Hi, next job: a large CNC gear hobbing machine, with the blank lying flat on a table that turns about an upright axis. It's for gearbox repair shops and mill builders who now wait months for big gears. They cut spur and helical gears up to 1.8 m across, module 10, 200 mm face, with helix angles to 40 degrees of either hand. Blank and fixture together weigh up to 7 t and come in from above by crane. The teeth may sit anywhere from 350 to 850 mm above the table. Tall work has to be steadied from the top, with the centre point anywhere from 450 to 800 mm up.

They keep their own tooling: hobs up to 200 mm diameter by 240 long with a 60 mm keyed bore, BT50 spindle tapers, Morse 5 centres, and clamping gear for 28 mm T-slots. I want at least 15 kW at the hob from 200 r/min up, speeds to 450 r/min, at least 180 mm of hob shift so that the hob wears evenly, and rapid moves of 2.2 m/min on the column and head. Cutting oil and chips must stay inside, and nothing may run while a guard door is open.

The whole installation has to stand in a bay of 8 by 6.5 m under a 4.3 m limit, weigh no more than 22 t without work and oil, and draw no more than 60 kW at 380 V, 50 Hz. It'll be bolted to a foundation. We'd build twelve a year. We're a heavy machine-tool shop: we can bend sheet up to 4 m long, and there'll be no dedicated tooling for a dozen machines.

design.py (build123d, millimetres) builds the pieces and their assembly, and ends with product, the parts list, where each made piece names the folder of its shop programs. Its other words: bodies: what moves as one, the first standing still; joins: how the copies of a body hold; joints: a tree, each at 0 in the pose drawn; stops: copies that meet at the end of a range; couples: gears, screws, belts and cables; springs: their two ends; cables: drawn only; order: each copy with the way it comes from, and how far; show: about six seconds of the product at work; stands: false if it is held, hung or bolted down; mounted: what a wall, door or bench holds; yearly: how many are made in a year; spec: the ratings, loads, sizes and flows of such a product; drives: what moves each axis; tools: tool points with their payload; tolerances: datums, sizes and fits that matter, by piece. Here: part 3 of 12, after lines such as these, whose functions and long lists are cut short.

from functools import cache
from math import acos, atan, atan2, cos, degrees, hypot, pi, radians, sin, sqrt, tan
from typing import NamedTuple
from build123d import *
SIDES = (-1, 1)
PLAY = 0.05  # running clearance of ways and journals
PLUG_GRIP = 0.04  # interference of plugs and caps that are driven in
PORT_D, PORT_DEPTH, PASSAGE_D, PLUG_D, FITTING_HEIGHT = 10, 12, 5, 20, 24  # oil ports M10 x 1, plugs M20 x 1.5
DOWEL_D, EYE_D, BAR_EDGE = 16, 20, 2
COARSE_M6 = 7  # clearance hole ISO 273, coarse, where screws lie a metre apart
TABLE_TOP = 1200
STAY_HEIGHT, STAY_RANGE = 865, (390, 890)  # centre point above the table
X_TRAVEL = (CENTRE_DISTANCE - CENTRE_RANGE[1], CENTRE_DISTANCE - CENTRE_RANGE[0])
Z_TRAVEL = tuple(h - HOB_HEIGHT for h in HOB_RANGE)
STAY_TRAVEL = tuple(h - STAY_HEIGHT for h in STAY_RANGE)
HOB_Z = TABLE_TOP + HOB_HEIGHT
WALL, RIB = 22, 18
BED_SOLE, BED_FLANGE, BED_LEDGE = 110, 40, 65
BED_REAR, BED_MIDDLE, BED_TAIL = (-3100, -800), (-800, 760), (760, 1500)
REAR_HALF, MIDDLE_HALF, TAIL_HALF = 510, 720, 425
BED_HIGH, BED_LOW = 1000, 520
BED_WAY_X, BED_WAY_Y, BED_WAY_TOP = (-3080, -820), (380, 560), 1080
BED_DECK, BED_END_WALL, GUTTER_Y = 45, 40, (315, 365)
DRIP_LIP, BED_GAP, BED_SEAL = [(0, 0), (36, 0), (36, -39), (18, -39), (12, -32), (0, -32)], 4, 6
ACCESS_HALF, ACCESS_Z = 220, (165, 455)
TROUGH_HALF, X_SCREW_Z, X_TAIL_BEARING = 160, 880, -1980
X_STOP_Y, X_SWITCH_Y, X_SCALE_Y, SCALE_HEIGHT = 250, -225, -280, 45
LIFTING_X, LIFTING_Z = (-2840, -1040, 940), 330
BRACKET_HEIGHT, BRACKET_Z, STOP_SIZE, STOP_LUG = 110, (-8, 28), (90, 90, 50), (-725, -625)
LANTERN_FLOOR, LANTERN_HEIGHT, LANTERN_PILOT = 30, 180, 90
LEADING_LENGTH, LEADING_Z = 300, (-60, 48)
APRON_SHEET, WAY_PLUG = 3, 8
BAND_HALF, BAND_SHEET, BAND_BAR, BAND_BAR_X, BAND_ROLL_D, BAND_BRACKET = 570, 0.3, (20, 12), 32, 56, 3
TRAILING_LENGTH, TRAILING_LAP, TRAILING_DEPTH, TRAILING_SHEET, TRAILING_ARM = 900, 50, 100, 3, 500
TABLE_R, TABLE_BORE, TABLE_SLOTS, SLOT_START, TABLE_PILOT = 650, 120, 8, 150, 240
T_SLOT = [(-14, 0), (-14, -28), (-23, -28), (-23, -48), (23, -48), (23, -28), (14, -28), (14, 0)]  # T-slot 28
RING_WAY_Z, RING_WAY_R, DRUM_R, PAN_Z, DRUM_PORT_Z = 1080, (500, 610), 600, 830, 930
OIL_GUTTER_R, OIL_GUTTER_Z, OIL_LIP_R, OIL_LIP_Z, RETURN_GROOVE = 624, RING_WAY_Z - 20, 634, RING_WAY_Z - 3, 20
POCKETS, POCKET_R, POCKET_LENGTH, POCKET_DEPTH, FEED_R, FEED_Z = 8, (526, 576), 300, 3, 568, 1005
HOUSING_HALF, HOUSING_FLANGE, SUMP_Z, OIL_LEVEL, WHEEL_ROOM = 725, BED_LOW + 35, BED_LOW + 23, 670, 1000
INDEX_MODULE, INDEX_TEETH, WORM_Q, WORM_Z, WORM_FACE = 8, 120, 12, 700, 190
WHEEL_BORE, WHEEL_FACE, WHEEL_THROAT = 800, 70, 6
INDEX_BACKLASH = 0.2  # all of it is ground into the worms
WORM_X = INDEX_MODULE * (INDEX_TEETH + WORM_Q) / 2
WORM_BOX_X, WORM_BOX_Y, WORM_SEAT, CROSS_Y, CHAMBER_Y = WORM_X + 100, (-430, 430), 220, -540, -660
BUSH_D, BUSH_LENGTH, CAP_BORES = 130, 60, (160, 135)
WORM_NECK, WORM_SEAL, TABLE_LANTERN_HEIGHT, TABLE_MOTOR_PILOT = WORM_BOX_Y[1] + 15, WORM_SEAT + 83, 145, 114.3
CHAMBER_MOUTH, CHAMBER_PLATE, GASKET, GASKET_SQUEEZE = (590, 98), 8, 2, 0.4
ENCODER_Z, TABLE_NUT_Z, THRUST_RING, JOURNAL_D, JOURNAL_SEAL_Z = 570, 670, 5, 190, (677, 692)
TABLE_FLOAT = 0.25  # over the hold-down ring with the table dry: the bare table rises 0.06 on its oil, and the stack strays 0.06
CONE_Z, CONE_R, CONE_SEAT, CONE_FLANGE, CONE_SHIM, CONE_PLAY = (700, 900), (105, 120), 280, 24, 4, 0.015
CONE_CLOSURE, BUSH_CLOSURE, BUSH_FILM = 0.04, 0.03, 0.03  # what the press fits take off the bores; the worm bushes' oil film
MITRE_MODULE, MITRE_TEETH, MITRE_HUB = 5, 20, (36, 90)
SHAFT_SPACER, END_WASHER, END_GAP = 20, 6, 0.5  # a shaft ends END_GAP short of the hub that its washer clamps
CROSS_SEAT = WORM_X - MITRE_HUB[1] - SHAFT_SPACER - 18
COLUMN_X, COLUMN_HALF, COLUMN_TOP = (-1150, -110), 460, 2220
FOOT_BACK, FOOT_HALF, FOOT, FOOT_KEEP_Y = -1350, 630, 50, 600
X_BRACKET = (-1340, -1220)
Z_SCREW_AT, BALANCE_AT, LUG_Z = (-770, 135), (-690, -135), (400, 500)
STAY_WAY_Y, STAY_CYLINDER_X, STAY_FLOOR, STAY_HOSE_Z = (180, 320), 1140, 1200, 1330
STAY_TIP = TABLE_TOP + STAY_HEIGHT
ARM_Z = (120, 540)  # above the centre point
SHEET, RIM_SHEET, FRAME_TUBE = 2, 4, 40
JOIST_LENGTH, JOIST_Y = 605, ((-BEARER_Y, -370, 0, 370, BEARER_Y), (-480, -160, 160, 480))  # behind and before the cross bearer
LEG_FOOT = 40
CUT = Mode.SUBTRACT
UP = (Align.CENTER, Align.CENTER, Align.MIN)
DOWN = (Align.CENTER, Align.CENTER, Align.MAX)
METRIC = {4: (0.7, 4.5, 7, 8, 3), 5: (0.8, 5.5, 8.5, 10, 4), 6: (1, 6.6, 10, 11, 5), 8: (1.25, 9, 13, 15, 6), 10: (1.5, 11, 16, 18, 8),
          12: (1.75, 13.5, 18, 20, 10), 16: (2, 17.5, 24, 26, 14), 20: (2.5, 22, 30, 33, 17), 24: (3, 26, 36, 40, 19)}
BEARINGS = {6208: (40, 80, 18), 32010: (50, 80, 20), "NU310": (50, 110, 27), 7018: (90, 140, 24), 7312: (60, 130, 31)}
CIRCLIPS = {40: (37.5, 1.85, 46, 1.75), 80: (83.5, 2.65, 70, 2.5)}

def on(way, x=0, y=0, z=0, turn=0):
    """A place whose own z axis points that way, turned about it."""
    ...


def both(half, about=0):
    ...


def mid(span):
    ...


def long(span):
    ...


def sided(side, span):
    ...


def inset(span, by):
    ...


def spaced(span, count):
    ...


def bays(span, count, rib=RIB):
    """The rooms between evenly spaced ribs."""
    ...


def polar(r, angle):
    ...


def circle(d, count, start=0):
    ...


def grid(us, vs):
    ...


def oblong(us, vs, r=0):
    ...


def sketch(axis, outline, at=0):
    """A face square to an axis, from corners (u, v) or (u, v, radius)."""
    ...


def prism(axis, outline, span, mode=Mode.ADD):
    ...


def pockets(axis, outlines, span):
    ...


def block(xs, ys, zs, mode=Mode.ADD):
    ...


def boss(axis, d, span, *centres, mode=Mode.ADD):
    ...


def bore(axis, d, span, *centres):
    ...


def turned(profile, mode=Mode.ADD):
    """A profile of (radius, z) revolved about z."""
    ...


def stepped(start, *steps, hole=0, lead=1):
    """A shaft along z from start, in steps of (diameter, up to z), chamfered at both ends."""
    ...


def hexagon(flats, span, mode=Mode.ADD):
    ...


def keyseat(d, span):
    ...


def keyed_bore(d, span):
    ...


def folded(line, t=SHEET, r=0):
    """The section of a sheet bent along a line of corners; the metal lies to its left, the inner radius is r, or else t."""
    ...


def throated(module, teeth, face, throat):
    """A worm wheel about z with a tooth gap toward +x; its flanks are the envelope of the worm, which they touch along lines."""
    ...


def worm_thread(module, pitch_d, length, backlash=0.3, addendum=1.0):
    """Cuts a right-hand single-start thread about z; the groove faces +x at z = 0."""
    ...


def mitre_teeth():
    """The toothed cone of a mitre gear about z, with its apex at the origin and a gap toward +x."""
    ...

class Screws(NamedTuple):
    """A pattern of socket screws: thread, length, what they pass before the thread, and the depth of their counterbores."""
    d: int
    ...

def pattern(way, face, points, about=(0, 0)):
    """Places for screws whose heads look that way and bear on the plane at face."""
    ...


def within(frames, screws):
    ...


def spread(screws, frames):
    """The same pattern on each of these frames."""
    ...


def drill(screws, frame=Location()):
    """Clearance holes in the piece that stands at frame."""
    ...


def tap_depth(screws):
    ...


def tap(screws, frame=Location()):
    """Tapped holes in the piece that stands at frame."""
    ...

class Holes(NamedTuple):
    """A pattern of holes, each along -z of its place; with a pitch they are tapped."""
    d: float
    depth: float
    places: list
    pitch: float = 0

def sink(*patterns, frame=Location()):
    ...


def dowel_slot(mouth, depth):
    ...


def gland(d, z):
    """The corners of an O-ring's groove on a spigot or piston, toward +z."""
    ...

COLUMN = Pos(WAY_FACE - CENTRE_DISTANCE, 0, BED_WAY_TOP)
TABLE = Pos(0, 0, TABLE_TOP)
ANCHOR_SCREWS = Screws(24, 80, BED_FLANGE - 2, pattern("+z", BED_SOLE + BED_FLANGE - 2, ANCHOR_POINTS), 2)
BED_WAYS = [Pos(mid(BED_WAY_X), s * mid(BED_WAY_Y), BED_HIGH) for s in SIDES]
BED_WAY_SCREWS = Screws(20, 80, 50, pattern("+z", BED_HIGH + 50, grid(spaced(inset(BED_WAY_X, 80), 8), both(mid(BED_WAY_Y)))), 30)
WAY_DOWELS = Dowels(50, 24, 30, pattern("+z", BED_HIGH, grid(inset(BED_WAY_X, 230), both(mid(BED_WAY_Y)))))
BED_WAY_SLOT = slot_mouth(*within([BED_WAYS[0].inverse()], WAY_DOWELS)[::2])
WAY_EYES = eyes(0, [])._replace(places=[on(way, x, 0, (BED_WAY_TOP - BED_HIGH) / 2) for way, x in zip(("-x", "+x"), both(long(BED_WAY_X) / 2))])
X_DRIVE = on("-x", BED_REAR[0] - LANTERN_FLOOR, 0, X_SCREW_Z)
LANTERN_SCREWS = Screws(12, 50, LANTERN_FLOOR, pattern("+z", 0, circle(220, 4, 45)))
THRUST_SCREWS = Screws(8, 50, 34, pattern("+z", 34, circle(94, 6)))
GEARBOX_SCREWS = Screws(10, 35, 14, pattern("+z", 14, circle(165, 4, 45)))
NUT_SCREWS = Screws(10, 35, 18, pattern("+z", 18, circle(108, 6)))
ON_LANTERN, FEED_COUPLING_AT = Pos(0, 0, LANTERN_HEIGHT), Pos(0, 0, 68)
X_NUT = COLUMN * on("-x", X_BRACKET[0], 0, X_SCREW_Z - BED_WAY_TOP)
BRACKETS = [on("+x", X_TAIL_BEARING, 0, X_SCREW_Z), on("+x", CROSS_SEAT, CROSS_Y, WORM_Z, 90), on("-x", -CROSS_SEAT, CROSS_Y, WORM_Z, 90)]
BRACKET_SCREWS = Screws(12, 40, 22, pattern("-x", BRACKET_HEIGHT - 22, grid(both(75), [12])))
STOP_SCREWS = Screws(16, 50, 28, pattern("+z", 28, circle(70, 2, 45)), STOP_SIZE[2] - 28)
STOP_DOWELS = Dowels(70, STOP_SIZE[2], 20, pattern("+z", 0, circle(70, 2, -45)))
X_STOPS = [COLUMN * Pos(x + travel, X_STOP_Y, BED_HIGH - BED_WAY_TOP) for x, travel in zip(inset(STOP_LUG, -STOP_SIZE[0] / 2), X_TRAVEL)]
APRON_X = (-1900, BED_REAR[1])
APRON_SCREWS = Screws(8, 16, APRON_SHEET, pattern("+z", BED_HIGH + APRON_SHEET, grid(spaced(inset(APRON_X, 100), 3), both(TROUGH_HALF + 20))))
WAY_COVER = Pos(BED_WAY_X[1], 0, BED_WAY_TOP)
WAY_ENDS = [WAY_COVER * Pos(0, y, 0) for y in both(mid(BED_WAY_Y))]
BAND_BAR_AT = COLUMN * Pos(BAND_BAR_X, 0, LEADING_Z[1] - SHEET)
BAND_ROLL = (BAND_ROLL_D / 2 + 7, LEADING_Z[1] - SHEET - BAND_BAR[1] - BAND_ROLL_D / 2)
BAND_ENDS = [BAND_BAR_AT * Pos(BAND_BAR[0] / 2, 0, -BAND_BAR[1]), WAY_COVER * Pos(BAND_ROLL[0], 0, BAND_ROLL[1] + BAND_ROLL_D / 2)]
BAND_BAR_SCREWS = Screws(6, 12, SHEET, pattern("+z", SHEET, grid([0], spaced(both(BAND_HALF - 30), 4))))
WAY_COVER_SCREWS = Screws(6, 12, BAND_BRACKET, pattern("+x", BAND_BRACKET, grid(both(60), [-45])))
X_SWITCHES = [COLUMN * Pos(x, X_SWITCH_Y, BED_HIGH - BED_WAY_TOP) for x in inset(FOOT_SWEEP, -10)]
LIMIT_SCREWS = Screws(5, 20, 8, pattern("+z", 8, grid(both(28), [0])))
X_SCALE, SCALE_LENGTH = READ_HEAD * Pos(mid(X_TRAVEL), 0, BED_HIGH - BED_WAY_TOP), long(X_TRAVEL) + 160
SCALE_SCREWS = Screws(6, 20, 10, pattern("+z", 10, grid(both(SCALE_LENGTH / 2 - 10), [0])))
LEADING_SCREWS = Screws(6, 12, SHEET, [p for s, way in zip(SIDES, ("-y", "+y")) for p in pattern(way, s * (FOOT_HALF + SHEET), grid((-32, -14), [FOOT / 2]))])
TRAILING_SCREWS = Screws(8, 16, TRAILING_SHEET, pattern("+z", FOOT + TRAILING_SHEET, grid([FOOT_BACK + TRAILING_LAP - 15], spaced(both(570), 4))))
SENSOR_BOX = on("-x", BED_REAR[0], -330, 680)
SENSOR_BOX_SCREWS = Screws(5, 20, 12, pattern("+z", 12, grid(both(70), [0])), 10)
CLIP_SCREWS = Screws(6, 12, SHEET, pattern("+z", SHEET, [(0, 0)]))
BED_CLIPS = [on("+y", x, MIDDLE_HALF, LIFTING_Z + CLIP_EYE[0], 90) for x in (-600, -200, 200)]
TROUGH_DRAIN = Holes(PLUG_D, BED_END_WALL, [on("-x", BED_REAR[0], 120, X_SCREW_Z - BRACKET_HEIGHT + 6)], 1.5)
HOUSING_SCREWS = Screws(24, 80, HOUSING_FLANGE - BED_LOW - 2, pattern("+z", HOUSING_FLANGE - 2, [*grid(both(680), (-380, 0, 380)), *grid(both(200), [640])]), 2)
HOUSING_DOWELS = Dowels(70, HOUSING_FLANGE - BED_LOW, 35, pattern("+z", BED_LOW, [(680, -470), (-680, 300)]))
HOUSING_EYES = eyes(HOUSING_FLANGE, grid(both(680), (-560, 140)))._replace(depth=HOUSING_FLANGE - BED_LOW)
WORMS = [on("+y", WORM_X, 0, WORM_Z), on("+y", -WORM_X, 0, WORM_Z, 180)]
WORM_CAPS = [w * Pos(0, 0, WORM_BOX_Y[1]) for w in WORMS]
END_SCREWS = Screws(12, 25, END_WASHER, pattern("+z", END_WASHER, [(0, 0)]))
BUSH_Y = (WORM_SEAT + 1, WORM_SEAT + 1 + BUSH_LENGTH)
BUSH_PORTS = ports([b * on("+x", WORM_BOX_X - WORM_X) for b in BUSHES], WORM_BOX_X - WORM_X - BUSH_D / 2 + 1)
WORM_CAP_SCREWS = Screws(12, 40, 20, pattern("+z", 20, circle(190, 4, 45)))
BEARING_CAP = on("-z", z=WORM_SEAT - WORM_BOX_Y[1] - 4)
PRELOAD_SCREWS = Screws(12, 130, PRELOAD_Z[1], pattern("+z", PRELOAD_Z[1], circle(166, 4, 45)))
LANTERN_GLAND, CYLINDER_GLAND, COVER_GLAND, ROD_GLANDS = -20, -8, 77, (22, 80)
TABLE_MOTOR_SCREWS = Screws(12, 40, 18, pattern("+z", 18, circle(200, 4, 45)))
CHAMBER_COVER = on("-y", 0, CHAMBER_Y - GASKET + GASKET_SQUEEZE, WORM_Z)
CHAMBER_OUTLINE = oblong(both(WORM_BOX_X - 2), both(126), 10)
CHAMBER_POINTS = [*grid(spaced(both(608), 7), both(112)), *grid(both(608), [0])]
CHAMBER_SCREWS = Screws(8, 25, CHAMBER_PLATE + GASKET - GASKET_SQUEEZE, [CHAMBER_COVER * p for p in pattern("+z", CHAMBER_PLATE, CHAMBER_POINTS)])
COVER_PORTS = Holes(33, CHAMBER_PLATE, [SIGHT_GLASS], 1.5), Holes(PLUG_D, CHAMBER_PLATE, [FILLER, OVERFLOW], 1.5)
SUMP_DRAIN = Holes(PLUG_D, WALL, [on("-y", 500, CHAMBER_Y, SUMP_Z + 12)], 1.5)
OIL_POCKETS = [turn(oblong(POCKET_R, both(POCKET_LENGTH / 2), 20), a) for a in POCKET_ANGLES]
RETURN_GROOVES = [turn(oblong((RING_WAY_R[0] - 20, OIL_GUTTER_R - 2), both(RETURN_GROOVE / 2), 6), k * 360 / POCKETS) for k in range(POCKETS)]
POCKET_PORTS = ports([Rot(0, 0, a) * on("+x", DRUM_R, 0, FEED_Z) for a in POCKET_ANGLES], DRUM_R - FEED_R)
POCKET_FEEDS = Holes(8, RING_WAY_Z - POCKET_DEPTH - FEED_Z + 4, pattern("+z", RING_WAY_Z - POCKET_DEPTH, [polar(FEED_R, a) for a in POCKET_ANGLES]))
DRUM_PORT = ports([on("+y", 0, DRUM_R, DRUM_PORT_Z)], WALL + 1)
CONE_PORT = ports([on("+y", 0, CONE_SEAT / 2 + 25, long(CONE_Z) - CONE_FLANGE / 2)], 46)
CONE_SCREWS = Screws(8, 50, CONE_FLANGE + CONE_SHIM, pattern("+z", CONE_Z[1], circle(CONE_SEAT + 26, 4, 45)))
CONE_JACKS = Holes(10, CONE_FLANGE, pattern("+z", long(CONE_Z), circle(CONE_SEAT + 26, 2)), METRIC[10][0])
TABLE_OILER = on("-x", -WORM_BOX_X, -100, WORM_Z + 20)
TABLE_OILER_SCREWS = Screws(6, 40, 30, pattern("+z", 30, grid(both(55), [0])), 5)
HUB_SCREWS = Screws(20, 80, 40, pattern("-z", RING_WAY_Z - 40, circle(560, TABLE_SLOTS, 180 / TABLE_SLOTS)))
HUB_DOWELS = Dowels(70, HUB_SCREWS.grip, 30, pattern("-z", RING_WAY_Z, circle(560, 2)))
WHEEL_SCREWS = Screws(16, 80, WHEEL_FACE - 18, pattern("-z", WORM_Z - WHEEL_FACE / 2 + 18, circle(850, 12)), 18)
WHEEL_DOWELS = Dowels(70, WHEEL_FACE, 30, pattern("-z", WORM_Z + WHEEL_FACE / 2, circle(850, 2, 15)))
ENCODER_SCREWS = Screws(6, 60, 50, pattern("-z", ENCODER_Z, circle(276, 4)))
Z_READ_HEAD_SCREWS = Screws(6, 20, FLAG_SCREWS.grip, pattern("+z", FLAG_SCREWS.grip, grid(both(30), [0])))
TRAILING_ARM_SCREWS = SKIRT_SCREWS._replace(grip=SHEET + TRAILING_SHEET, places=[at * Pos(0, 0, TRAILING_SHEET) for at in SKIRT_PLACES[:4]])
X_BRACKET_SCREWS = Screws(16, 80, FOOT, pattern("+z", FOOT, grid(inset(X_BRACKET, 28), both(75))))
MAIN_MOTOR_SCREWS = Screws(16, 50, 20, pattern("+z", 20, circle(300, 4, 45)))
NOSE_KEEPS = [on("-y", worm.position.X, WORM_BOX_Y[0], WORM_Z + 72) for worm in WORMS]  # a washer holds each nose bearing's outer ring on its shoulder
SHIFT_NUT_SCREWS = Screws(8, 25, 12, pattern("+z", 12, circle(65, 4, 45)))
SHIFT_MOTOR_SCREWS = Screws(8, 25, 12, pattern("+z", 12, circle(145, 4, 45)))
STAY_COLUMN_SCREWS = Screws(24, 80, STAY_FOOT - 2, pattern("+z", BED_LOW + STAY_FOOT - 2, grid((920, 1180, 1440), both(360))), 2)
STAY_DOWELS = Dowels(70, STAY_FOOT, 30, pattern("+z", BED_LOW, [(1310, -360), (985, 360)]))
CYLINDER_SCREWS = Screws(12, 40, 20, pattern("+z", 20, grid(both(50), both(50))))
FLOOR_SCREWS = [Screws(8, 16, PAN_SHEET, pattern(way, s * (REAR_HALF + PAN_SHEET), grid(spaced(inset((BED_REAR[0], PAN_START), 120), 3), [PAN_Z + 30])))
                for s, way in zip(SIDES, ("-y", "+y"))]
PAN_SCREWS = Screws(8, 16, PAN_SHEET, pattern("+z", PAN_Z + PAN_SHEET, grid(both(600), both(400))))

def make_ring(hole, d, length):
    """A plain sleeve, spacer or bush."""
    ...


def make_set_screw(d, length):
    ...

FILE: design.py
# diameter, length, bore on the driven side, bore on the motor's side
COUPLINGS = {"feed": (70, 90, 40, 40), "shift": (56, 60, 20, 22), "table": (70, 90, 40, 35), "main": (95, 110, 40, 48)}


def hub_screws(kind, size=6, screw_length=20, grip=8):
    """One across the slit of each hub."""
    d, length, *bores = COUPLINGS[kind]
    return Screws(size, screw_length, grip, pattern("+y", grip - 1, grid([(d + max(bores)) / 4], inset((0, length), 15))), d / 2)


COUPLING_SCREWS = {kind: hub_screws(kind) for kind in COUPLINGS} | {"main": hub_screws("main", 10, 35, 13)}


@cache
def make_coupling(kind):
    """Two slit hubs on a bellows."""
    d, length, first, second = COUPLINGS[kind]
    hubs = ((0, 0.4 * length), (0.6 * length, length))
    with BuildPart() as p:
        stepped(0, (d, hubs[0][1]), (d - 8, hubs[1][0]), (d, length))
        bore("z", first, (0, length / 2))
        bore("z", second, (length / 2, length))
        pockets("y", [oblong((0, d), zs) for zs in hubs], both(1))
        drill(COUPLING_SCREWS[kind])
        tap(COUPLING_SCREWS[kind])
    return p.part


def key_holes(kind, place, reach):
    """Holes through which a key reaches the screws of the coupling at that place."""
    return Holes(14, reach, [head * Pos(0, 0, reach) for head in within([place], COUPLING_SCREWS[kind])])


# square, length, spigot, spigot height, shaft, shaft length, flange screws
MOTORS = {"feed": (142, 380, 130, 12, 40, 65, GEARBOX_SCREWS), "shift": (130, 230, 110, 6, 22, 55, SHIFT_MOTOR_SCREWS),
          "table": (180, 420, 114.3, 3.2, 35, 79, TABLE_MOTOR_SCREWS), "main": (260, 680, 250, 5, 48, 110, MAIN_MOTOR_SCREWS)}


@cache
def make_motor_case(kind):
    """A servo on its flange at z = 0; the feed servos carry a planetary gearbox."""
    size, length, spigot, height, shaft, _, screws = MOTORS[kind]
    half, flat = size / 2, 0.2 * size
    with BuildPart() as p:
        prism("z", oblong(both(half), both(half), 0.08 * size), (0, screws.grip))
        prism("z", [(half, -flat), (half, flat), (flat, half), (-flat, half), (-half, flat), (-half, -flat), (-flat, -half), (flat, -half)], (screws.grip, 0.82 * length))
        turned([(0, 0.82 * length), (0.92 * half, 0.82 * length), (0.88 * half, length, 0.3 * half), (0, length)])
        boss("z", spigot, (-height, 0))
        boss("y", 28, (half - 1, half + 30), (0, 0.62 * length), (0, 0.75 * length))
        bore("z", shaft + 2 * PLAY, (-height, 60))
        drill(screws)
    return p.part


@cache
def make_motor_shaft(kind):
    with BuildPart() as p:
        stepped(-MOTORS[kind][5], (MOTORS[kind][4], 60 - PLAY))
    return p.part


@cache
def make_ball_nut(d):
    body, flange, length, screws = {63: (90, 125, 130, NUT_SCREWS), 32: (50, 80, 60, SHIFT_NUT_SCREWS)}[d]
    with BuildPart() as p:
        stepped(-length, (body, 0), (flange, screws.grip), hole=d + 2 * PLAY)
        drill(screws)
    return p.part


def make_x_ball_screw():
    length, (groove, width, *_) = X_TAIL_BEARING - X_DRIVE.position.X, CIRCLIPS[40]
    clip = -length - BEARINGS[6208][2]
    with BuildPart() as p:
        stepped(clip - 6, (40, clip - width), (groove, clip), (40, -length), (48, 10 - length), (63, 0), (50, 58), (40, 110))
    return p.part


def make_z_ball_screw():
    with BuildPart() as p:
        stepped(-1500, (63, 0), (50, 58), (40, 110))
    return p.part


def make_y_ball_screw():
    with BuildPart() as p:
        stepped(-335, (32, 0), (25, 46), (20, 78))
    return p.part


def make_balance_barrel():
    """Cylinder 80/36, hung by its head flange."""
    with BuildPart() as p:
        stepped(-800, (95, 0))
        prism("z", oblong(both(65), both(65), 10), (0, 20))
        bore("z", 80, (-785, -5))
        bore("z", 36 + 2 * PLAY, (-5, 20))
        drill(CYLINDER_SCREWS)
    return p.part


BALANCE_REACH = BED_WAY_TOP + COLUMN_TOP - HOB_Z - LUG_Z[1]


def make_balance_rod():
    with BuildPart() as p:
        stepped(Z_TRAVEL[0] - 75, (80 - 2 * PLAY, Z_TRAVEL[0] - 15), (36, BALANCE_REACH - 40), (30, BALANCE_REACH + 35))
    return p.part


def make_workstay_barrel():
    """Cylinder 80/45, standing on its cap flange."""
    top = 30 + long(STAY_RANGE) + 60
    with BuildPart() as p:
        prism("z", oblong(both(65), both(65), 10), (0, 20))
        boss("z", 95, (20, top + 40))
        bore("z", 80, (30, top))
        bore("z", 45 + 2 * PLAY, (top, top + 40))
        drill(CYLINDER_SCREWS)
    return p.part


STAY_LUG = STAY_TIP + ARM_Z[1] - STAY_FLOOR


def make_workstay_rod():
    with BuildPart() as p:
        stepped(30 - STAY_TRAVEL[0], (80 - 2 * PLAY, 90 - STAY_TRAVEL[0]), (45, STAY_LUG - 80), (30, STAY_LUG + 35))
    return p.part


@cache
def make_levelling_wedge():
    with BuildPart() as p:
        prism("z", oblong(both(75), (-160, 70), 10), (0, 45))
        prism("x", [(-150, 45), (60, 45), (45, BED_SOLE), (-150, BED_SOLE)], both(60))
        prism("y", [(u, v + 25) for u, v in circle(34, 6)], (70, 88))
        bore("z", 24, (BED_SOLE - 50, BED_SOLE))
    return p.part


@cache
def make_levelling_foot():
    with BuildPart() as p:
        turned([(0, 0), (35, 0), (35, 8), (10, 20), (10, LEG_FOOT + 40), (0, LEG_FOOT + 40)])
        hexagon(30, (20, LEG_FOOT))
    return p.part


@cache
def make_panel_device(d, neck, proud, behind, hole=0):
    """A lock, button, gland or sight glass with a threaded neck; the sheet's outer face is z = 0."""
    with BuildPart() as p:
        stepped(-behind, (neck, 0), (d, proud), hole=hole)
    return p.part


# ---------------------------------------------------------------- bed and feed drives


BED_SECTIONS = ((BED_REAR, REAR_HALF, BED_HIGH), (BED_MIDDLE, MIDDLE_HALF, BED_LOW), (BED_TAIL, TAIL_HALF, BED_LOW))
TAIL_PAD = (both(40, X_TAIL_BEARING + mid(BRACKET_Z)), both(105), X_SCREW_Z - BRACKET_HEIGHT)


def bed_casting():
    floor = TAIL_PAD[2] - 6
    inside = (BED_REAR[0] + BED_END_WALL, BED_REAR[1] - WALL)
    rear = bays(inside, 5)
    for xs, half, top in BED_SECTIONS:
        prism("z", oblong(inset(xs, -BED_LEDGE), both(half + BED_LEDGE), 40), (BED_SOLE, BED_SOLE + BED_FLANGE))
        block(xs, both(half), (BED_SOLE, top))
    # Ribbed cells, open to the floor
    pockets("z", [oblong(xs, ys, 20) for xs in rear for ys in bays(both(REAR_HALF - WALL), 2)], (BED_SOLE, floor - 24))
    pockets("z", [oblong(xs, sided(s, (TROUGH_HALF + WALL, REAR_HALF - WALL)), 20) for xs in rear for s in SIDES], (floor - 24, BED_HIGH - BED_DECK))
    pockets("z", [oblong(xs, ys, 20) for xs in bays(inset(BED_MIDDLE, WALL), 3) for ys in bays(both(MIDDLE_HALF - WALL), 3)], (BED_SOLE, BED_LOW - BED_DECK))
    pockets("z", [oblong(xs, both(TAIL_HALF - WALL), 20) for xs in bays((BED_TAIL[0], BED_TAIL[1] - WALL), 2)], (BED_SOLE, BED_LOW - BED_DECK))
    bore("z", 400, (BED_LOW - BED_DECK, BED_LOW))
    pockets("x", [oblong(both(130, s * 250), (260, 600), 100) for s in SIDES], (rear[0][1] - 1, rear[-1][0] + 1))
    # Way in from the front to the table's encoder and nut
    prism("y", oblong(both(ACCESS_HALF, mid(BED_MIDDLE)), ACCESS_Z, 60), (-MIDDLE_HALF, 0), CUT)
    # A lip that drips into the chutes, and corbels for the floor's joists
    prism("y", [(BED_REAR[1] + x, BED_HIGH + z) for x, z in DRIP_LIP], both(REAR_HALF))
    for y in JOIST_Y[1]:
        prism("y", [(BED_REAR[0] + x, PAN_Z - FRAME_TUBE + z) for x, z in ((0, 0), (-50, 0), (-50, -20), (0, -45))], both(22, y))
    # Holes for lifting bars
    bore("y", 100, both(MIDDLE_HALF), *grid(LIFTING_X, [LIFTING_Z]))
    # Trough of the radial screw with the tail bearing's pad, and gutters that lead the way oil to the pan
    prism("z", oblong(inside, both(TROUGH_HALF), 20), (floor, BED_HIGH), CUT)
    block(*TAIL_PAD[:2], (floor, TAIL_PAD[2]))
    pockets("x", [oblong(sided(s, GUTTER_Y), both(15, BED_HIGH), 10) for s in SIDES], (inside[0], BED_REAR[1] + DRIP_LIP[1][0]))


# Each pattern of screws that goes into the bed, with the places of the pieces that it holds
BED_TAPS = [*[(screws, [Location()]) for screws in (BED_WAY_SCREWS, HOUSING_SCREWS, STAY_COLUMN_SCREWS, APRON_SCREWS, *FLOOR_SCREWS)],
            (LANTERN_SCREWS, [X_DRIVE]), (BRACKET_SCREWS, BRACKETS[:1]), (STOP_SCREWS, X_STOPS), (LIMIT_SCREWS, X_SWITCHES), (SCALE_SCREWS, [X_SCALE]),
            (SENSOR_BOX_SCREWS, [SENSOR_BOX]),
            (CLIP_SCREWS, BED_CLIPS)]


def make_bed():
    with BuildPart() as p:
        bed_casting()
        bore("x", LANTERN_PILOT, (BED_REAR[0], BED_REAR[0] + BED_END_WALL), (0, X_SCREW_Z))
        drill(ANCHOR_SCREWS)
        for screws, places in BED_TAPS:
            tap(spread(screws, places))
        sink(WAY_DOWELS.lower, HOUSING_DOWELS.lower, STAY_DOWELS.lower, spread(STOP_DOWELS, X_STOPS).lower, TROUGH_DRAIN)
    return p.part


@cache
def make_bed_way():
    with BuildPart() as p:
        Box(long(BED_WAY_X), long(BED_WAY_Y), BED_WAY_TOP - BED_HIGH, align=UP)
        chamfer(p.edges().filter_by(Axis.X), BAR_EDGE)
        drill(BED_WAY_SCREWS, BED_WAYS[0])
        sink(WAY_DOWELS.blind, frame=BED_WAYS[0])
        dowel_slot(BED_WAY_SLOT, WAY_DOWELS.through)
        tap(spread(WAY_COVER_SCREWS, WAY_ENDS[:1]), BED_WAYS[0])
        sink(WAY_EYES)
    return p.part


@cache
def make_way_plug():
    """Closes a counterbore flush with the way, so that no chip lodges under the liner."""
    with BuildPart() as p:
        stepped(-WAY_PLUG, (METRIC[20][3] + PLUG_GRIP, 0), lead=0.2)
    return p.part


def make_screw_apron():
    """Covers the trough beyond the radial screw where the column uncovers it."""
    with BuildPart() as p:
        prism("z", oblong(APRON_X, both(TROUGH_HALF + 38), 5), (BED_HIGH, BED_HIGH + APRON_SHEET))
        drill(APRON_SCREWS)
    return p.part

def make_way_cover():
    """A spring roller across the ends of both bed ways."""
    (x, z), r, half = BAND_ROLL, BAND_ROLL_D / 2, BAND_HALF + 1
    with BuildPart() as p:
        for s in SIDES:
            block((0, BAND_BRACKET), sided(s, (BED_WAY_Y[0], half)), (-60, -5))
            prism("y", [(0, -60), (x + r, -25, 10), (x + r, z + r - 8, 10), (0, z + r - 8)], sided(s, (half, half + BAND_BRACKET)))
        boss("y", BAND_ROLL_D, both(half), BAND_ROLL)
        drill(spread(WAY_COVER_SCREWS, WAY_ENDS), WAY_COVER)
    return p.part


def make_way_band():
    """What the column has drawn off the roller: it covers the ways and all the bed between them, and sheds the flood into the chutes."""
    with BuildPart() as p:
        block((-BAND_SHEET, 0), both(BAND_HALF), (0, long([end.position.X for end in BAND_ENDS])))
    return p.part


def make_way_cover_bar():
    """The band's end, under the leading cover's root."""
    with BuildPart() as p:
        block(both(BAND_BAR[0] / 2), both(BAND_HALF), (-BAND_BAR[1], 0))
        tap(BAND_BAR_SCREWS)
    return p.part


def make_trailing_cover():
    """Rides over the rear of ways, screw and scale; its side flanges run on along the column's foot, are screwed to it, and carry it."""
    t, root = TRAILING_SHEET, FOOT_BACK - 2
    back, lap, tip, half, top = FOOT_BACK - TRAILING_LENGTH, FOOT_BACK + TRAILING_LAP, FOOT_BACK + TRAILING_ARM, FOOT_HALF + SHEET + t, FOOT + t
    low = top - TRAILING_DEPTH
    with BuildPart() as p:
        prism("x", folded([(half, low), (half, top), (-half, top), (-half, low)], t), (back + 2 * t, root))
        prism("y", folded([(lap, top), (back, top), (back, low)], t), both(half - 3 * t))
        for s in SIDES:
            prism("y", [(root, low), (root + 100, low), (tip, 5, 8), (tip, top - 3 * t, 8), (root, top - 3 * t)], sided(s, (half - t, half)))
        prism("z", oblong(both(TRAILING_LAP - 8, lap), both(100), 10), (FOOT, top), CUT)
        drill(TRAILING_SCREWS)
        drill(TRAILING_ARM_SCREWS)
    return p.part


def make_leading_cover():
    """Keeps the chips off the wipers and out from under the column's foot."""
    half, (skirt, top) = FOOT_HALF + SHEET, LEADING_Z
    with BuildPart() as p:
        prism("x", folded([(half, skirt), (half, top), (-half, top), (-half, skirt)]), (0, LEADING_LENGTH))
        for s in SIDES:
            block((-44, 0), sided(s, (FOOT_HALF, half)), both(13, FOOT / 2))
        drill(LEADING_SCREWS)
        sink(Holes(COARSE_M6, SHEET, within([BAND_BAR_AT], BAND_BAR_SCREWS)), frame=COLUMN)
        bore("z", 2 * (TABLE_R + 8), (top - SHEET, top), (-COLUMN.position.X - X_TRAVEL[1], 0))
    return p.part


def make_linear_scale():
    with BuildPart() as p:
        block(both(SCALE_LENGTH / 2), both(18), (0, SCALE_SCREWS.grip))
        block(both(SCALE_LENGTH / 2 - 20), both(18), (0, SCALE_HEIGHT))
        block(both(SCALE_LENGTH / 2 - 30), both(4), (SCALE_HEIGHT - 20, SCALE_HEIGHT), CUT)
        sink(Holes(COARSE_M6, SCALE_SCREWS.grip, SCALE_SCREWS.places))
    return p.part


def make_read_head():
    under = BED_HIGH + SCALE_HEIGHT + 1 - BED_WAY_TOP
    with BuildPart() as p:
        prism("z", oblong(both(42), both(16), 3), (under, 0))
        block(both(25), both(3.9), (under - 18, under))
        tap(Z_READ_HEAD_SCREWS)
    return p.part


SENSOR_SOCKETS = grid(spaced(both(45), 4), both(14))


def make_sensor_box():
    with BuildPart() as p:
        prism("z", oblong(both(78), both(28), 6), (0, SENSOR_BOX_SCREWS.wall))
        boss("z", 14, (SENSOR_BOX_SCREWS.wall, 34), *SENSOR_SOCKETS)
        drill(SENSOR_BOX_SCREWS)
    return p.part


@cache
def make_stop_block():
    """Low, and on two dowels, which bear the feed's peak thrust."""
    with BuildPart() as p:
        Box(*STOP_SIZE, align=UP)
        fillet(p.edges().filter_by(Axis.Z), BAR_EDGE)
        drill(STOP_SCREWS)
        sink(STOP_DOWELS.upper)
    return p.part


LANTERN_BORE, THRUST_SEAT, GEARBOX_PILOT, LANTERN_SPIGOT = 78, (115, (0, 10)), (130, (LANTERN_HEIGHT - 15, LANTERN_HEIGHT)), -LANTERN_FLOOR - 8


def feed_lantern_profile(stock=0):
    """As finished, or with stock on the faces that are turned."""
    spigot, bore_r, seat, pilot, top = (LANTERN_PILOT - PLAY) / 2 + stock, LANTERN_BORE / 2 - stock, THRUST_SEAT[0] / 2 - stock, GEARBOX_PILOT[0] / 2 - stock, LANTERN_HEIGHT + stock
    nose, flange = LANTERN_SPIGOT - stock, -LANTERN_FLOOR - stock
    return [(bore_r, nose), (spigot - 1, nose), (spigot, nose + 1), (spigot, flange), (125, flange), (125, 0), (86, 0, 6), (86, LANTERN_HEIGHT - 25, 6),
            (95, LANTERN_HEIGHT - 25), (95, top),
            (pilot + 1, top), (pilot, top - 1), (pilot, GEARBOX_PILOT[1][0] + stock), (60, GEARBOX_PILOT[1][0] + stock), (60, THRUST_SEAT[1][1]),
            (seat, THRUST_SEAT[1][1]), (seat, stock), (bore_r, stock)]


def feed_lantern_casting(stock=0):
    turned(feed_lantern_profile(stock))
    prism("y", oblong(both(35), (60, 145), 15), both(100), CUT)


@cache
def make_feed_lantern():
    """Carries a feed screw's thrust bearing, and its servo on a planetary square 142 mount."""
    with BuildPart() as p:
        feed_lantern_casting()
        drill(LANTERN_SCREWS)
        tap(THRUST_SCREWS)
        tap(GEARBOX_SCREWS, ON_LANTERN.inverse())
    return p.part


BRACKET_OUTLINE = [(BRACKET_HEIGHT, -95), (BRACKET_HEIGHT, 95), (BRACKET_HEIGHT - 22, 95), (BRACKET_HEIGHT - 22, 55, 10), (-55, 55, 50), (-55, -55, 50),
                   (BRACKET_HEIGHT - 22, -55, 10), (BRACKET_HEIGHT - 22, -95)]


@cache
def make_bearing_bracket():
    """Housing seat 6208 between a shoulder and a circlip; its foot lies toward +x."""
    _, seat, width = BEARINGS[6208]
    with BuildPart() as p:
        prism("z", BRACKET_OUTLINE, BRACKET_Z)
        bore("z", seat, (BRACKET_Z[0], width))
        bore("z", seat - 10, BRACKET_Z)
        bore("z", CIRCLIPS[seat][0], (-CIRCLIPS[seat][1], 0))
        drill(BRACKET_SCREWS)
    return p.part


X_NUT_SEAT = Holes(90, 50, [COLUMN.inverse() * X_NUT])  # nut housing 63


def x_nut_bracket_casting():
    axis = X_SCREW_Z - BED_WAY_TOP
    prism("x", [(-105, 0), (-105, -60, 20), (-75, axis - 75, 40), (75, axis - 75, 40), (105, -60, 20), (105, 0)], X_BRACKET)
    bore("x", X_NUT_SEAT.d + 6, (X_BRACKET[0] + X_NUT_SEAT.depth, X_BRACKET[1]), (0, axis))


def make_x_nut_bracket():
    with BuildPart() as p:
        x_nut_bracket_casting()
        sink(X_NUT_SEAT)
        tap(X_BRACKET_SCREWS)
        tap(spread(NUT_SCREWS, X_NUT_SEAT.places))
    return p.part


# ---------------------------------------------------------------- table unit


HUB_TOP, CHAMBER_WALL, WORM_ROOM = CONE_Z[1] - CONE_FLANGE - CONE_SHIM, 30, WORM_SEAT - 20
# Seats in the hub, as diameter and height: encoder, table nut, journal, lip seal, cone bush
HUB_SEATS = [(310, (BED_LOW, ENCODER_Z + 50)), (250, (BED_LOW, TABLE_NUT_Z)), (JOURNAL_D + 4, (TABLE_NUT_Z, HUB_TOP)),
             (220, (JOURNAL_SEAL_Z[0], HUB_TOP)), (CONE_SEAT, (JOURNAL_SEAL_Z[1], HUB_TOP))]


def worm_seats(k):
    """Diameter and span of the nose bearing's seat and shoulder, the oil drain, and the seats of bushes and cap on worm k."""
    (front, back), (_, d, width) = WORM_BOX_Y, BEARINGS["NU310"]
    return [(d, (front, front + width)), (d - 12, (front, -BUSH_Y[1])), (d, (front + width + 10, -BUSH_Y[1])), (BUSH_D, (-BUSH_Y[1], back)),
            (CAP_BORES[k], ((WORM_ROOM - 20, BUSH_Y[1])[k], back))]


def table_housing_casting():
    floor, end = HOUSING_FLANGE, WORM_BOX_Y[1]
    side = [(HOUSING_HALF, CHAMBER_Y, 30), (HOUSING_HALF, end, 30), (450, end), (260, 680, 60)]
    prism("z", side + [(-c[0], *c[1:]) for c in side[::-1]], (BED_LOW, floor))
    # Drum with the pan's collar and the ring way
    turned([(DRUM_R - WALL, floor), (DRUM_R, floor), (DRUM_R, PAN_Z - 20), (DRUM_R + 40, PAN_Z - 20), (DRUM_R + 40, PAN_Z), (DRUM_R, PAN_Z), (DRUM_R, RING_WAY_Z - 62),
            (OIL_LIP_R, RING_WAY_Z - 36), (OIL_LIP_R, RING_WAY_Z), (RING_WAY_R[0], RING_WAY_Z), (RING_WAY_R[0], RING_WAY_Z - 30),
            (DRUM_R - WALL, RING_WAY_Z - 110)])
    # Worm boxes, and the chamber of the cross shaft; all share one sump
    for s in SIDES:
        block(both(WORM_BOX_X - WORM_X, s * WORM_X), WORM_BOX_Y, (floor, PAN_Z))
        block(both(WORM_BOX_X - WORM_X + 5, s * WORM_X), (end, 700), (floor, PAN_Z), CUT)
    block(both(WORM_BOX_X), (CHAMBER_Y, WORM_BOX_Y[0] + CHAMBER_WALL), (floor, PAN_Z))
    prism("z", oblong(both(WORM_BOX_X - WALL), both(WORM_ROOM), 20), (SUMP_Z, PAN_Z - WALL), CUT)
    prism("z", oblong(both(WORM_BOX_X - WALL), (CHAMBER_Y + WALL, WORM_BOX_Y[0]), 15), (SUMP_Z, PAN_Z - WALL), CUT)
    prism("y", oblong(both(CHAMBER_MOUTH[0]), both(CHAMBER_MOUTH[1], WORM_Z), 15), (CHAMBER_Y, CHAMBER_Y + WALL), CUT)
    bore("z", WHEEL_ROOM, (SUMP_Z, PAN_Z))
    # Hub on four ribs, with a window that drains the cone bush
    turned([(0, BED_LOW), (185, BED_LOW), (170, HUB_TOP), (0, HUB_TOP)])
    rib = sketch("y", [(160, SUMP_Z), (490, SUMP_Z), (490, floor), (160, OIL_LEVEL)], -RIB / 2)
    for angle in range(45, 360, 90):
        extrude(Rot(0, 0, angle) * rib, RIB, dir=(*polar(1, angle + 90), 0))
    prism("y", oblong(both(25), (JOURNAL_SEAL_Z[1], JOURNAL_SEAL_Z[1] + 36), 12), (-200, 0), CUT)


HOUSING_TAPS = [*[(screws, [Location()]) for screws in (CHAMBER_SCREWS, ENCODER_SCREWS, PAN_SCREWS, CONE_SCREWS)], (END_SCREWS, NOSE_KEEPS),
                (WORM_CAP_SCREWS, WORM_CAPS[:1]), (PRELOAD_SCREWS, WORM_CAPS[1:]), (BRACKET_SCREWS, BRACKETS[1:]), (TABLE_OILER_SCREWS, [TABLE_OILER])]
HOUSING_HOLES = (HOUSING_EYES, SUMP_DRAIN, POCKET_FEEDS, *POCKET_PORTS, *BUSH_PORTS, *DRUM_PORT)
OIL_GUTTER = [(RING_WAY_R[1], RING_WAY_Z + 5), (RING_WAY_R[1], OIL_GUTTER_Z), (OIL_GUTTER_R, OIL_GUTTER_Z), (OIL_GUTTER_R, OIL_LIP_Z), (OIL_LIP_R + 5, OIL_LIP_Z),
              (OIL_LIP_R + 5, RING_WAY_Z + 5)]


def make_table_housing():
    with BuildPart() as p:
        table_housing_casting()
        for d, span in HUB_SEATS:
            bore("z", d, span)
        for k, worm in enumerate(WORMS):
            for d, span in worm_seats(k):
                bore("y", d, span, (worm.position.X, WORM_Z))
        # Hydrostatic pockets of the ring way
        pockets("z", OIL_POCKETS, (RING_WAY_Z - POCKET_DEPTH, RING_WAY_Z))
        # A gutter catches the oil of the outer land, and grooves between the pockets lead it back to the sump
        turned(OIL_GUTTER, CUT)
        pockets("z", RETURN_GROOVES, (OIL_GUTTER_Z, RING_WAY_Z))
        drill(HOUSING_SCREWS)
        for screws, places in HOUSING_TAPS:
            tap(spread(screws, places))
        sink(HOUSING_DOWELS.upper, *HOUSING_HOLES)
    return p.part


def make_chamber_cover():
    with BuildPart() as p:
        prism("z", CHAMBER_OUTLINE, (0, CHAMBER_PLATE))
        drill(CHAMBER_SCREWS, CHAMBER_COVER)
        sink(*COVER_PORTS)
    return p.part


def make_chamber_gasket():
    with BuildPart() as p:
        prism("z", CHAMBER_OUTLINE, (0, GASKET))
        prism("z", oblong(both(CHAMBER_MOUTH[0]), both(CHAMBER_MOUTH[1]), 15), (0, GASKET), CUT)
        bore("z", METRIC[CHAMBER_SCREWS.d][1], (0, GASKET), *CHAMBER_POINTS)
    return p.part


OILER_OUTLETS = grid(spaced(both(30), 3), both(34))


def make_table_oiler():
    """Meters the oil to ring way, cone bush and worm bushes; its pressure switch stops the table."""
    with BuildPart() as p:
        prism("z", oblong(both(65), both(24), 3), (0, TABLE_OILER_SCREWS.wall))
        boss("y", 13, both(34), *grid(spaced(both(30), 3), [18]))
        stepped(TABLE_OILER_SCREWS.wall, (27, 70), (14, 82))
        drill(TABLE_OILER_SCREWS)
    return p.part


def cone_radius(z):
    """Of the loose bush, which is bored over size by what the press fit closes it."""
    return CONE_R[0] + CONE_CLOSURE / 2 + long(CONE_R) * z / long(CONE_Z)


def cone_bush_profile():
    top, r = long(CONE_Z), CONE_SEAT / 2 + 0.04
    low, high = both(4, top - CONE_FLANGE / 2)
    # The oil enters by the groove at the wide end, and runs down the cone
    return [(cone_radius(0), 0), (r - 1.5, 0), (r, 5), (r, top - CONE_FLANGE), (CONE_SEAT / 2 + 25, top - CONE_FLANGE), (CONE_SEAT / 2 + 25, top), (cone_radius(top), top),
            (cone_radius(high), high), (CONE_R[1] + 2, high), (CONE_R[1] + 2, low), (cone_radius(low), low)]


def make_cone_bush():
    with BuildPart() as p:
        turned(cone_bush_profile())
        sink(*CONE_PORT, CONE_JACKS)
        drill(CONE_SCREWS, Pos(0, 0, CONE_Z[0]))
    return p.part


@cache
def make_cone_shim():
    """Two halves under the bush's flange, which draw out once its jack screws have eased it; 0.1 more of them takes 0.015 off the cone's play."""
    with BuildPart() as p:
        boss("z", CONE_SEAT + 50, (0, CONE_SHIM))
        bore("z", CONE_SEAT + 1, (0, CONE_SHIM))
        split(bisect_by=Plane.ZX.offset(8))
        drill(CONE_SCREWS, Pos(0, 0, HUB_TOP))
    return p.part


TABLE_UNDER, SKIRT_R = RING_WAY_Z - TABLE_TOP, OIL_LIP_R + 3
# The skirt round the gutter's lip is the labyrinth
TABLE_PROFILE = [(TABLE_BORE / 2, TABLE_UNDER + 12), (TABLE_PILOT / 2, TABLE_UNDER + 12), (TABLE_PILOT / 2, TABLE_UNDER), (405, TABLE_UNDER),
                 (415, TABLE_UNDER + 50, 15), (490, TABLE_UNDER + 50, 15),
                 (500, TABLE_UNDER), (SKIRT_R, TABLE_UNDER), (SKIRT_R, TABLE_UNDER - 30), (TABLE_R, TABLE_UNDER - 30), (TABLE_R, -3), (TABLE_R - 3, 0),
                 (TABLE_BORE / 2 + 2, 0), (TABLE_BORE / 2, -4)]


def make_table():
    with BuildPart() as p:
        turned(TABLE_PROFILE)
        extrude([Rot(0, 0, k * 360 / TABLE_SLOTS) * sketch("x", T_SLOT, SLOT_START) for k in range(TABLE_SLOTS)], TABLE_R, mode=CUT)
        tap(HUB_SCREWS, TABLE)
        sink(HUB_DOWELS.lower, frame=TABLE)
    return p.part


CAP_GLAND = -12


def make_bore_cap():
    """Keeps cutting oil out of the table's bore."""
    r = (TABLE_BORE - PLAY) / 2
    with BuildPart() as p:
        turned([(0, -20), (r - 1, -20), (r, -18), *gland(TABLE_BORE, CAP_GLAND), (r, 0), (69, 0), (69, 6), (67, 8), (0, 8)])
    return p.part


NUT_SEAT, WHEEL_SEAT = TABLE_NUT_Z - THRUST_RING - TABLE_FLOAT, WORM_Z + WHEEL_FACE / 2
HUB_THREADS = [(155, 3, (ENCODER_Z - 27, ENCODER_Z - 5)), (180, 3, (NUT_SEAT - 30, NUT_SEAT - 6))]  # KM 31, KM 36


def relieved(d, pitch, span, shoulder):
    """The corners of a thread with its lead-in and its relief, toward +z."""
    return [(d / 2 - pitch, span[0]), (d / 2, span[0] + pitch), (d / 2, span[1]), (d / 2 - pitch, span[1]), (d / 2 - pitch, shoulder)]


# From the encoder's nut up the spindle, and out along the bell to the wheel's flange
HUB_SPINDLE = [*relieved(*HUB_THREADS[0], ENCODER_Z + 1), (80, ENCODER_Z + 1), (80, ENCODER_Z + 50), (87, ENCODER_Z + 50), *relieved(*HUB_THREADS[1], NUT_SEAT),
               (JOURNAL_D / 2 - 0.5, NUT_SEAT), (JOURNAL_D / 2, NUT_SEAT + 2), (JOURNAL_D / 2, CONE_Z[0]), (CONE_R[0] - CONE_PLAY, CONE_Z[0]), (CONE_R[1] - CONE_PLAY, CONE_Z[1])]
HUB_BELL = [(CONE_R[1] - CONE_PLAY, RING_WAY_Z - HUB_SCREWS.grip, 20), (375, RING_WAY_Z - HUB_SCREWS.grip, 20), (375, WORM_Z)]
HUB_RIM = [(WHEEL_BORE / 2 - 2, WORM_Z), (WHEEL_BORE / 2 - PLAY, WORM_Z + 4), (WHEEL_BORE / 2 - PLAY, WHEEL_SEAT), (450, WHEEL_SEAT), (450, WHEEL_SEAT + 30),
           (400, WHEEL_SEAT + 30, 10), (400, RING_WAY_Z),
           ((TABLE_PILOT - PLAY) / 2, RING_WAY_Z), ((TABLE_PILOT - PLAY) / 2, RING_WAY_Z + 8), (TABLE_PILOT / 2 - 2, RING_WAY_Z + 10)]
HUB_PROFILE = [(TABLE_BORE / 2, HUB_SPINDLE[0][1]), *HUB_SPINDLE, *HUB_BELL, *HUB_RIM, (TABLE_BORE / 2, HUB_RIM[-1][1])]


def make_wheel_hub():
    with BuildPart() as p:
        turned(HUB_PROFILE)
        drill(HUB_SCREWS)
        tap(WHEEL_SCREWS)
        sink(HUB_DOWELS.upper, WHEEL_DOWELS.lower)
    return p.part


def make_thrust_ring():
    """Of acetal, which needs no oil; it runs clear, and touches only if the table is lifted off its oil film."""
    return make_ring(JOURNAL_D + 0.2, 230, THRUST_RING)


@cache
def make_index_wheel():
    with BuildPart() as p:
        throated(INDEX_MODULE, INDEX_TEETH, WHEEL_FACE, WHEEL_THROAT)
        bore("z", WHEEL_BORE, both(WHEEL_FACE / 2))
        drill(WHEEL_SCREWS, Pos(0, 0, WORM_Z))
        sink(WHEEL_DOWELS.upper, frame=Pos(0, 0, WORM_Z))
    return p.part


WORM_ENDS = (CROSS_Y + MITRE_HUB[0] + END_GAP, WORM_NECK + BEARINGS[6208][2] + SHAFT_SPACER - END_GAP)
WORM_NUT_THREAD = (60, 2, (BUSH_Y[1] + 4, BUSH_Y[1] + 16))  # KM 12
MITRE_KEY = (MITRE_HUB[0] + 8, MITRE_HUB[0] + 48)


def end_threads(ends):
    """The threads for the washers' screws in the ends of a shaft."""
    return Holes(END_SCREWS.d, tap_depth(END_SCREWS), [on(way, z=z) for way, z in zip(("-z", "+z"), ends)], METRIC[END_SCREWS.d][0])


def table_worm_blank():
    nose, (_, _, nut) = WORM_BOX_Y[0], WORM_NUT_THREAD
    stepped(WORM_ENDS[0], (40.02, nose + END_GAP), (50, nose + BEARINGS["NU310"][2]), (59, -BUSH_Y[1] - 2), (60, -WORM_SEAT), (74, -WORM_FACE / 2),
            (INDEX_MODULE * (WORM_Q + 2), WORM_FACE / 2),
            (74, WORM_SEAT), (60, BUSH_Y[1]), (57, nut[0]), (60, nut[1]), (50, WORM_NECK), (40, WORM_ENDS[1]))


@cache
def make_table_worm():
    """Index and damping worm: mitre seat and shaft seat NU310 at -z, journals of 60, drive end at +z."""
    with BuildPart() as p:
        table_worm_blank()
        keyseat(40, [CROSS_Y + z for z in MITRE_KEY])
        sink(end_threads(WORM_ENDS))
        worm_thread(INDEX_MODULE, INDEX_MODULE * WORM_Q, WORM_FACE, INDEX_BACKLASH)
    return p.part


BUSH_POCKETS, BUSH_POCKET_D, BUSH_POCKET_Z = circle(24, 4), 40, both(18)
BUSH_FEEDS = Holes(PASSAGE_D, 24, [Rot(0, 0, 90 * k) * on("+x", BUSH_D / 2 - 3) for k in range(4)])
BUSH_JETS, JET_BORE = Holes(6, 9, BUSH_FEEDS.places, METRIC[6][0]), 0.2
BUSH_ORIFICES = Holes(1, 7, [p * Pos(0, 0, -BUSH_FEEDS.depth) for p in BUSH_FEEDS.places])
BUSH_DRAINS = Holes(10, BUSH_LENGTH, pattern("+z", BUSH_LENGTH / 2, circle(106, 4, 45)))


def hydrostatic_bush_blank():
    """Bored over size by what the press fit closes it."""
    r, end, land = BUSH_D / 2 + 0.035, BUSH_LENGTH / 2, 30 + BUSH_FILM + BUSH_CLOSURE / 2
    turned([(land, 1 - end), (31, -end), (r - 1, -end), (r, 3 - end), (r, -5), (BUSH_D / 2 - 3, -5), (BUSH_D / 2 - 3, 5), (r, 5), (r, end - 1), (r - 1, end),
            (31, end), (land, end - 1)])


@cache
def make_hydrostatic_bush():
    """The outer groove feeds four pockets, each through a jet of its own."""
    with BuildPart() as p:
        hydrostatic_bush_blank()
        bore("z", BUSH_POCKET_D, BUSH_POCKET_Z, *BUSH_POCKETS)
        sink(BUSH_FEEDS, BUSH_JETS, BUSH_ORIFICES, BUSH_DRAINS)
        with Locations(*BUSH_ORIFICES.places):
            Cone(0, PASSAGE_D / 2, 0.3 * PASSAGE_D, align=DOWN, mode=CUT)
    return p.part


@cache
def make_restrictor_jet():
    """Drops a third of the 20 bar while the journal is centred."""
    with BuildPart() as p:
        add(make_set_screw(BUSH_JETS.d, BUSH_JETS.d))
        bore("z", JET_BORE, (-BUSH_JETS.d, 0))
    return p.part


@cache
def make_shaft_spacer():
    with BuildPart() as p:
        stepped(0, (52, 8), (62, SHAFT_SPACER), hole=40.2, lead=0.5)
    return p.part


def make_end_washer():
    return make_ring(METRIC[END_SCREWS.d][1], 50, END_WASHER)


def mitre_hub():
    stepped(56, (66, MITRE_HUB[1] - 3), (52, MITRE_HUB[1]))


@cache
def make_mitre_gear():
    with BuildPart() as p:
        mitre_teeth()
        mitre_hub()
        keyed_bore(40, MITRE_HUB)
    return p.part


CROSS_ENDS = both(WORM_X - MITRE_HUB[0] - END_GAP)
CROSS_KEYS = [sorted(s * (WORM_X - z) for z in MITRE_KEY) for s in SIDES]


def cross_shaft_blank():
    stepped(CROSS_ENDS[0], (40.02, -CROSS_SEAT), (48, CROSS_SEAT), (40.02, CROSS_ENDS[1]))


def make_cross_shaft():
    with BuildPart() as p:
        cross_shaft_blank()
        for span in CROSS_KEYS:
            keyseat(40, span)
        sink(end_threads(CROSS_ENDS))
    return p.part


def table_lantern_faces():
    """The turned faces, as seen from the front: the spigot outside, and the seats of bearings and seal inside."""
    front, r, seal = BEARING_CAP.position.Z, (CAP_BORES[0] - PLAY) / 2, WORM_SEAL - WORM_BOX_Y[1]
    shoulder = WORM_SEAT + 2 * BEARINGS[7312][2] - WORM_BOX_Y[1]
    return ([(r - 1, front), (r, front + 3), *gland(CAP_BORES[0], LANTERN_GLAND), (r, 0)],
            [(65, front), (65, shoulder), (56, shoulder), (56, seal), (36, seal), (36, seal + 8), (28, seal + 8), (28, seal + 16)])


def table_lantern_body(outside, inside, motor_seat=TABLE_MOTOR_PILOT):
    top, web = TABLE_LANTERN_HEIGHT, inside[-1][1]
    turned([(0, outside[0][1]), *outside, (76, 0), (76, top), (0, top)])
    prism("z", oblong(both(90), both(90), 50), (0, WORM_CAP_SCREWS.grip))  # it turns past the drum as the worm is screwed in
    prism("z", oblong(both(90), both(90), 10), (top - 22, top))
    turned([(0, inside[0][1]), *inside, (62, web, 8), (62, top - 30), (motor_seat / 2, top - 30), (motor_seat / 2, top), (0, top)], CUT)
    prism("x", oblong(both(30), (WORM_CAP_SCREWS.grip + 2, top - 35), 15), both(100), CUT)
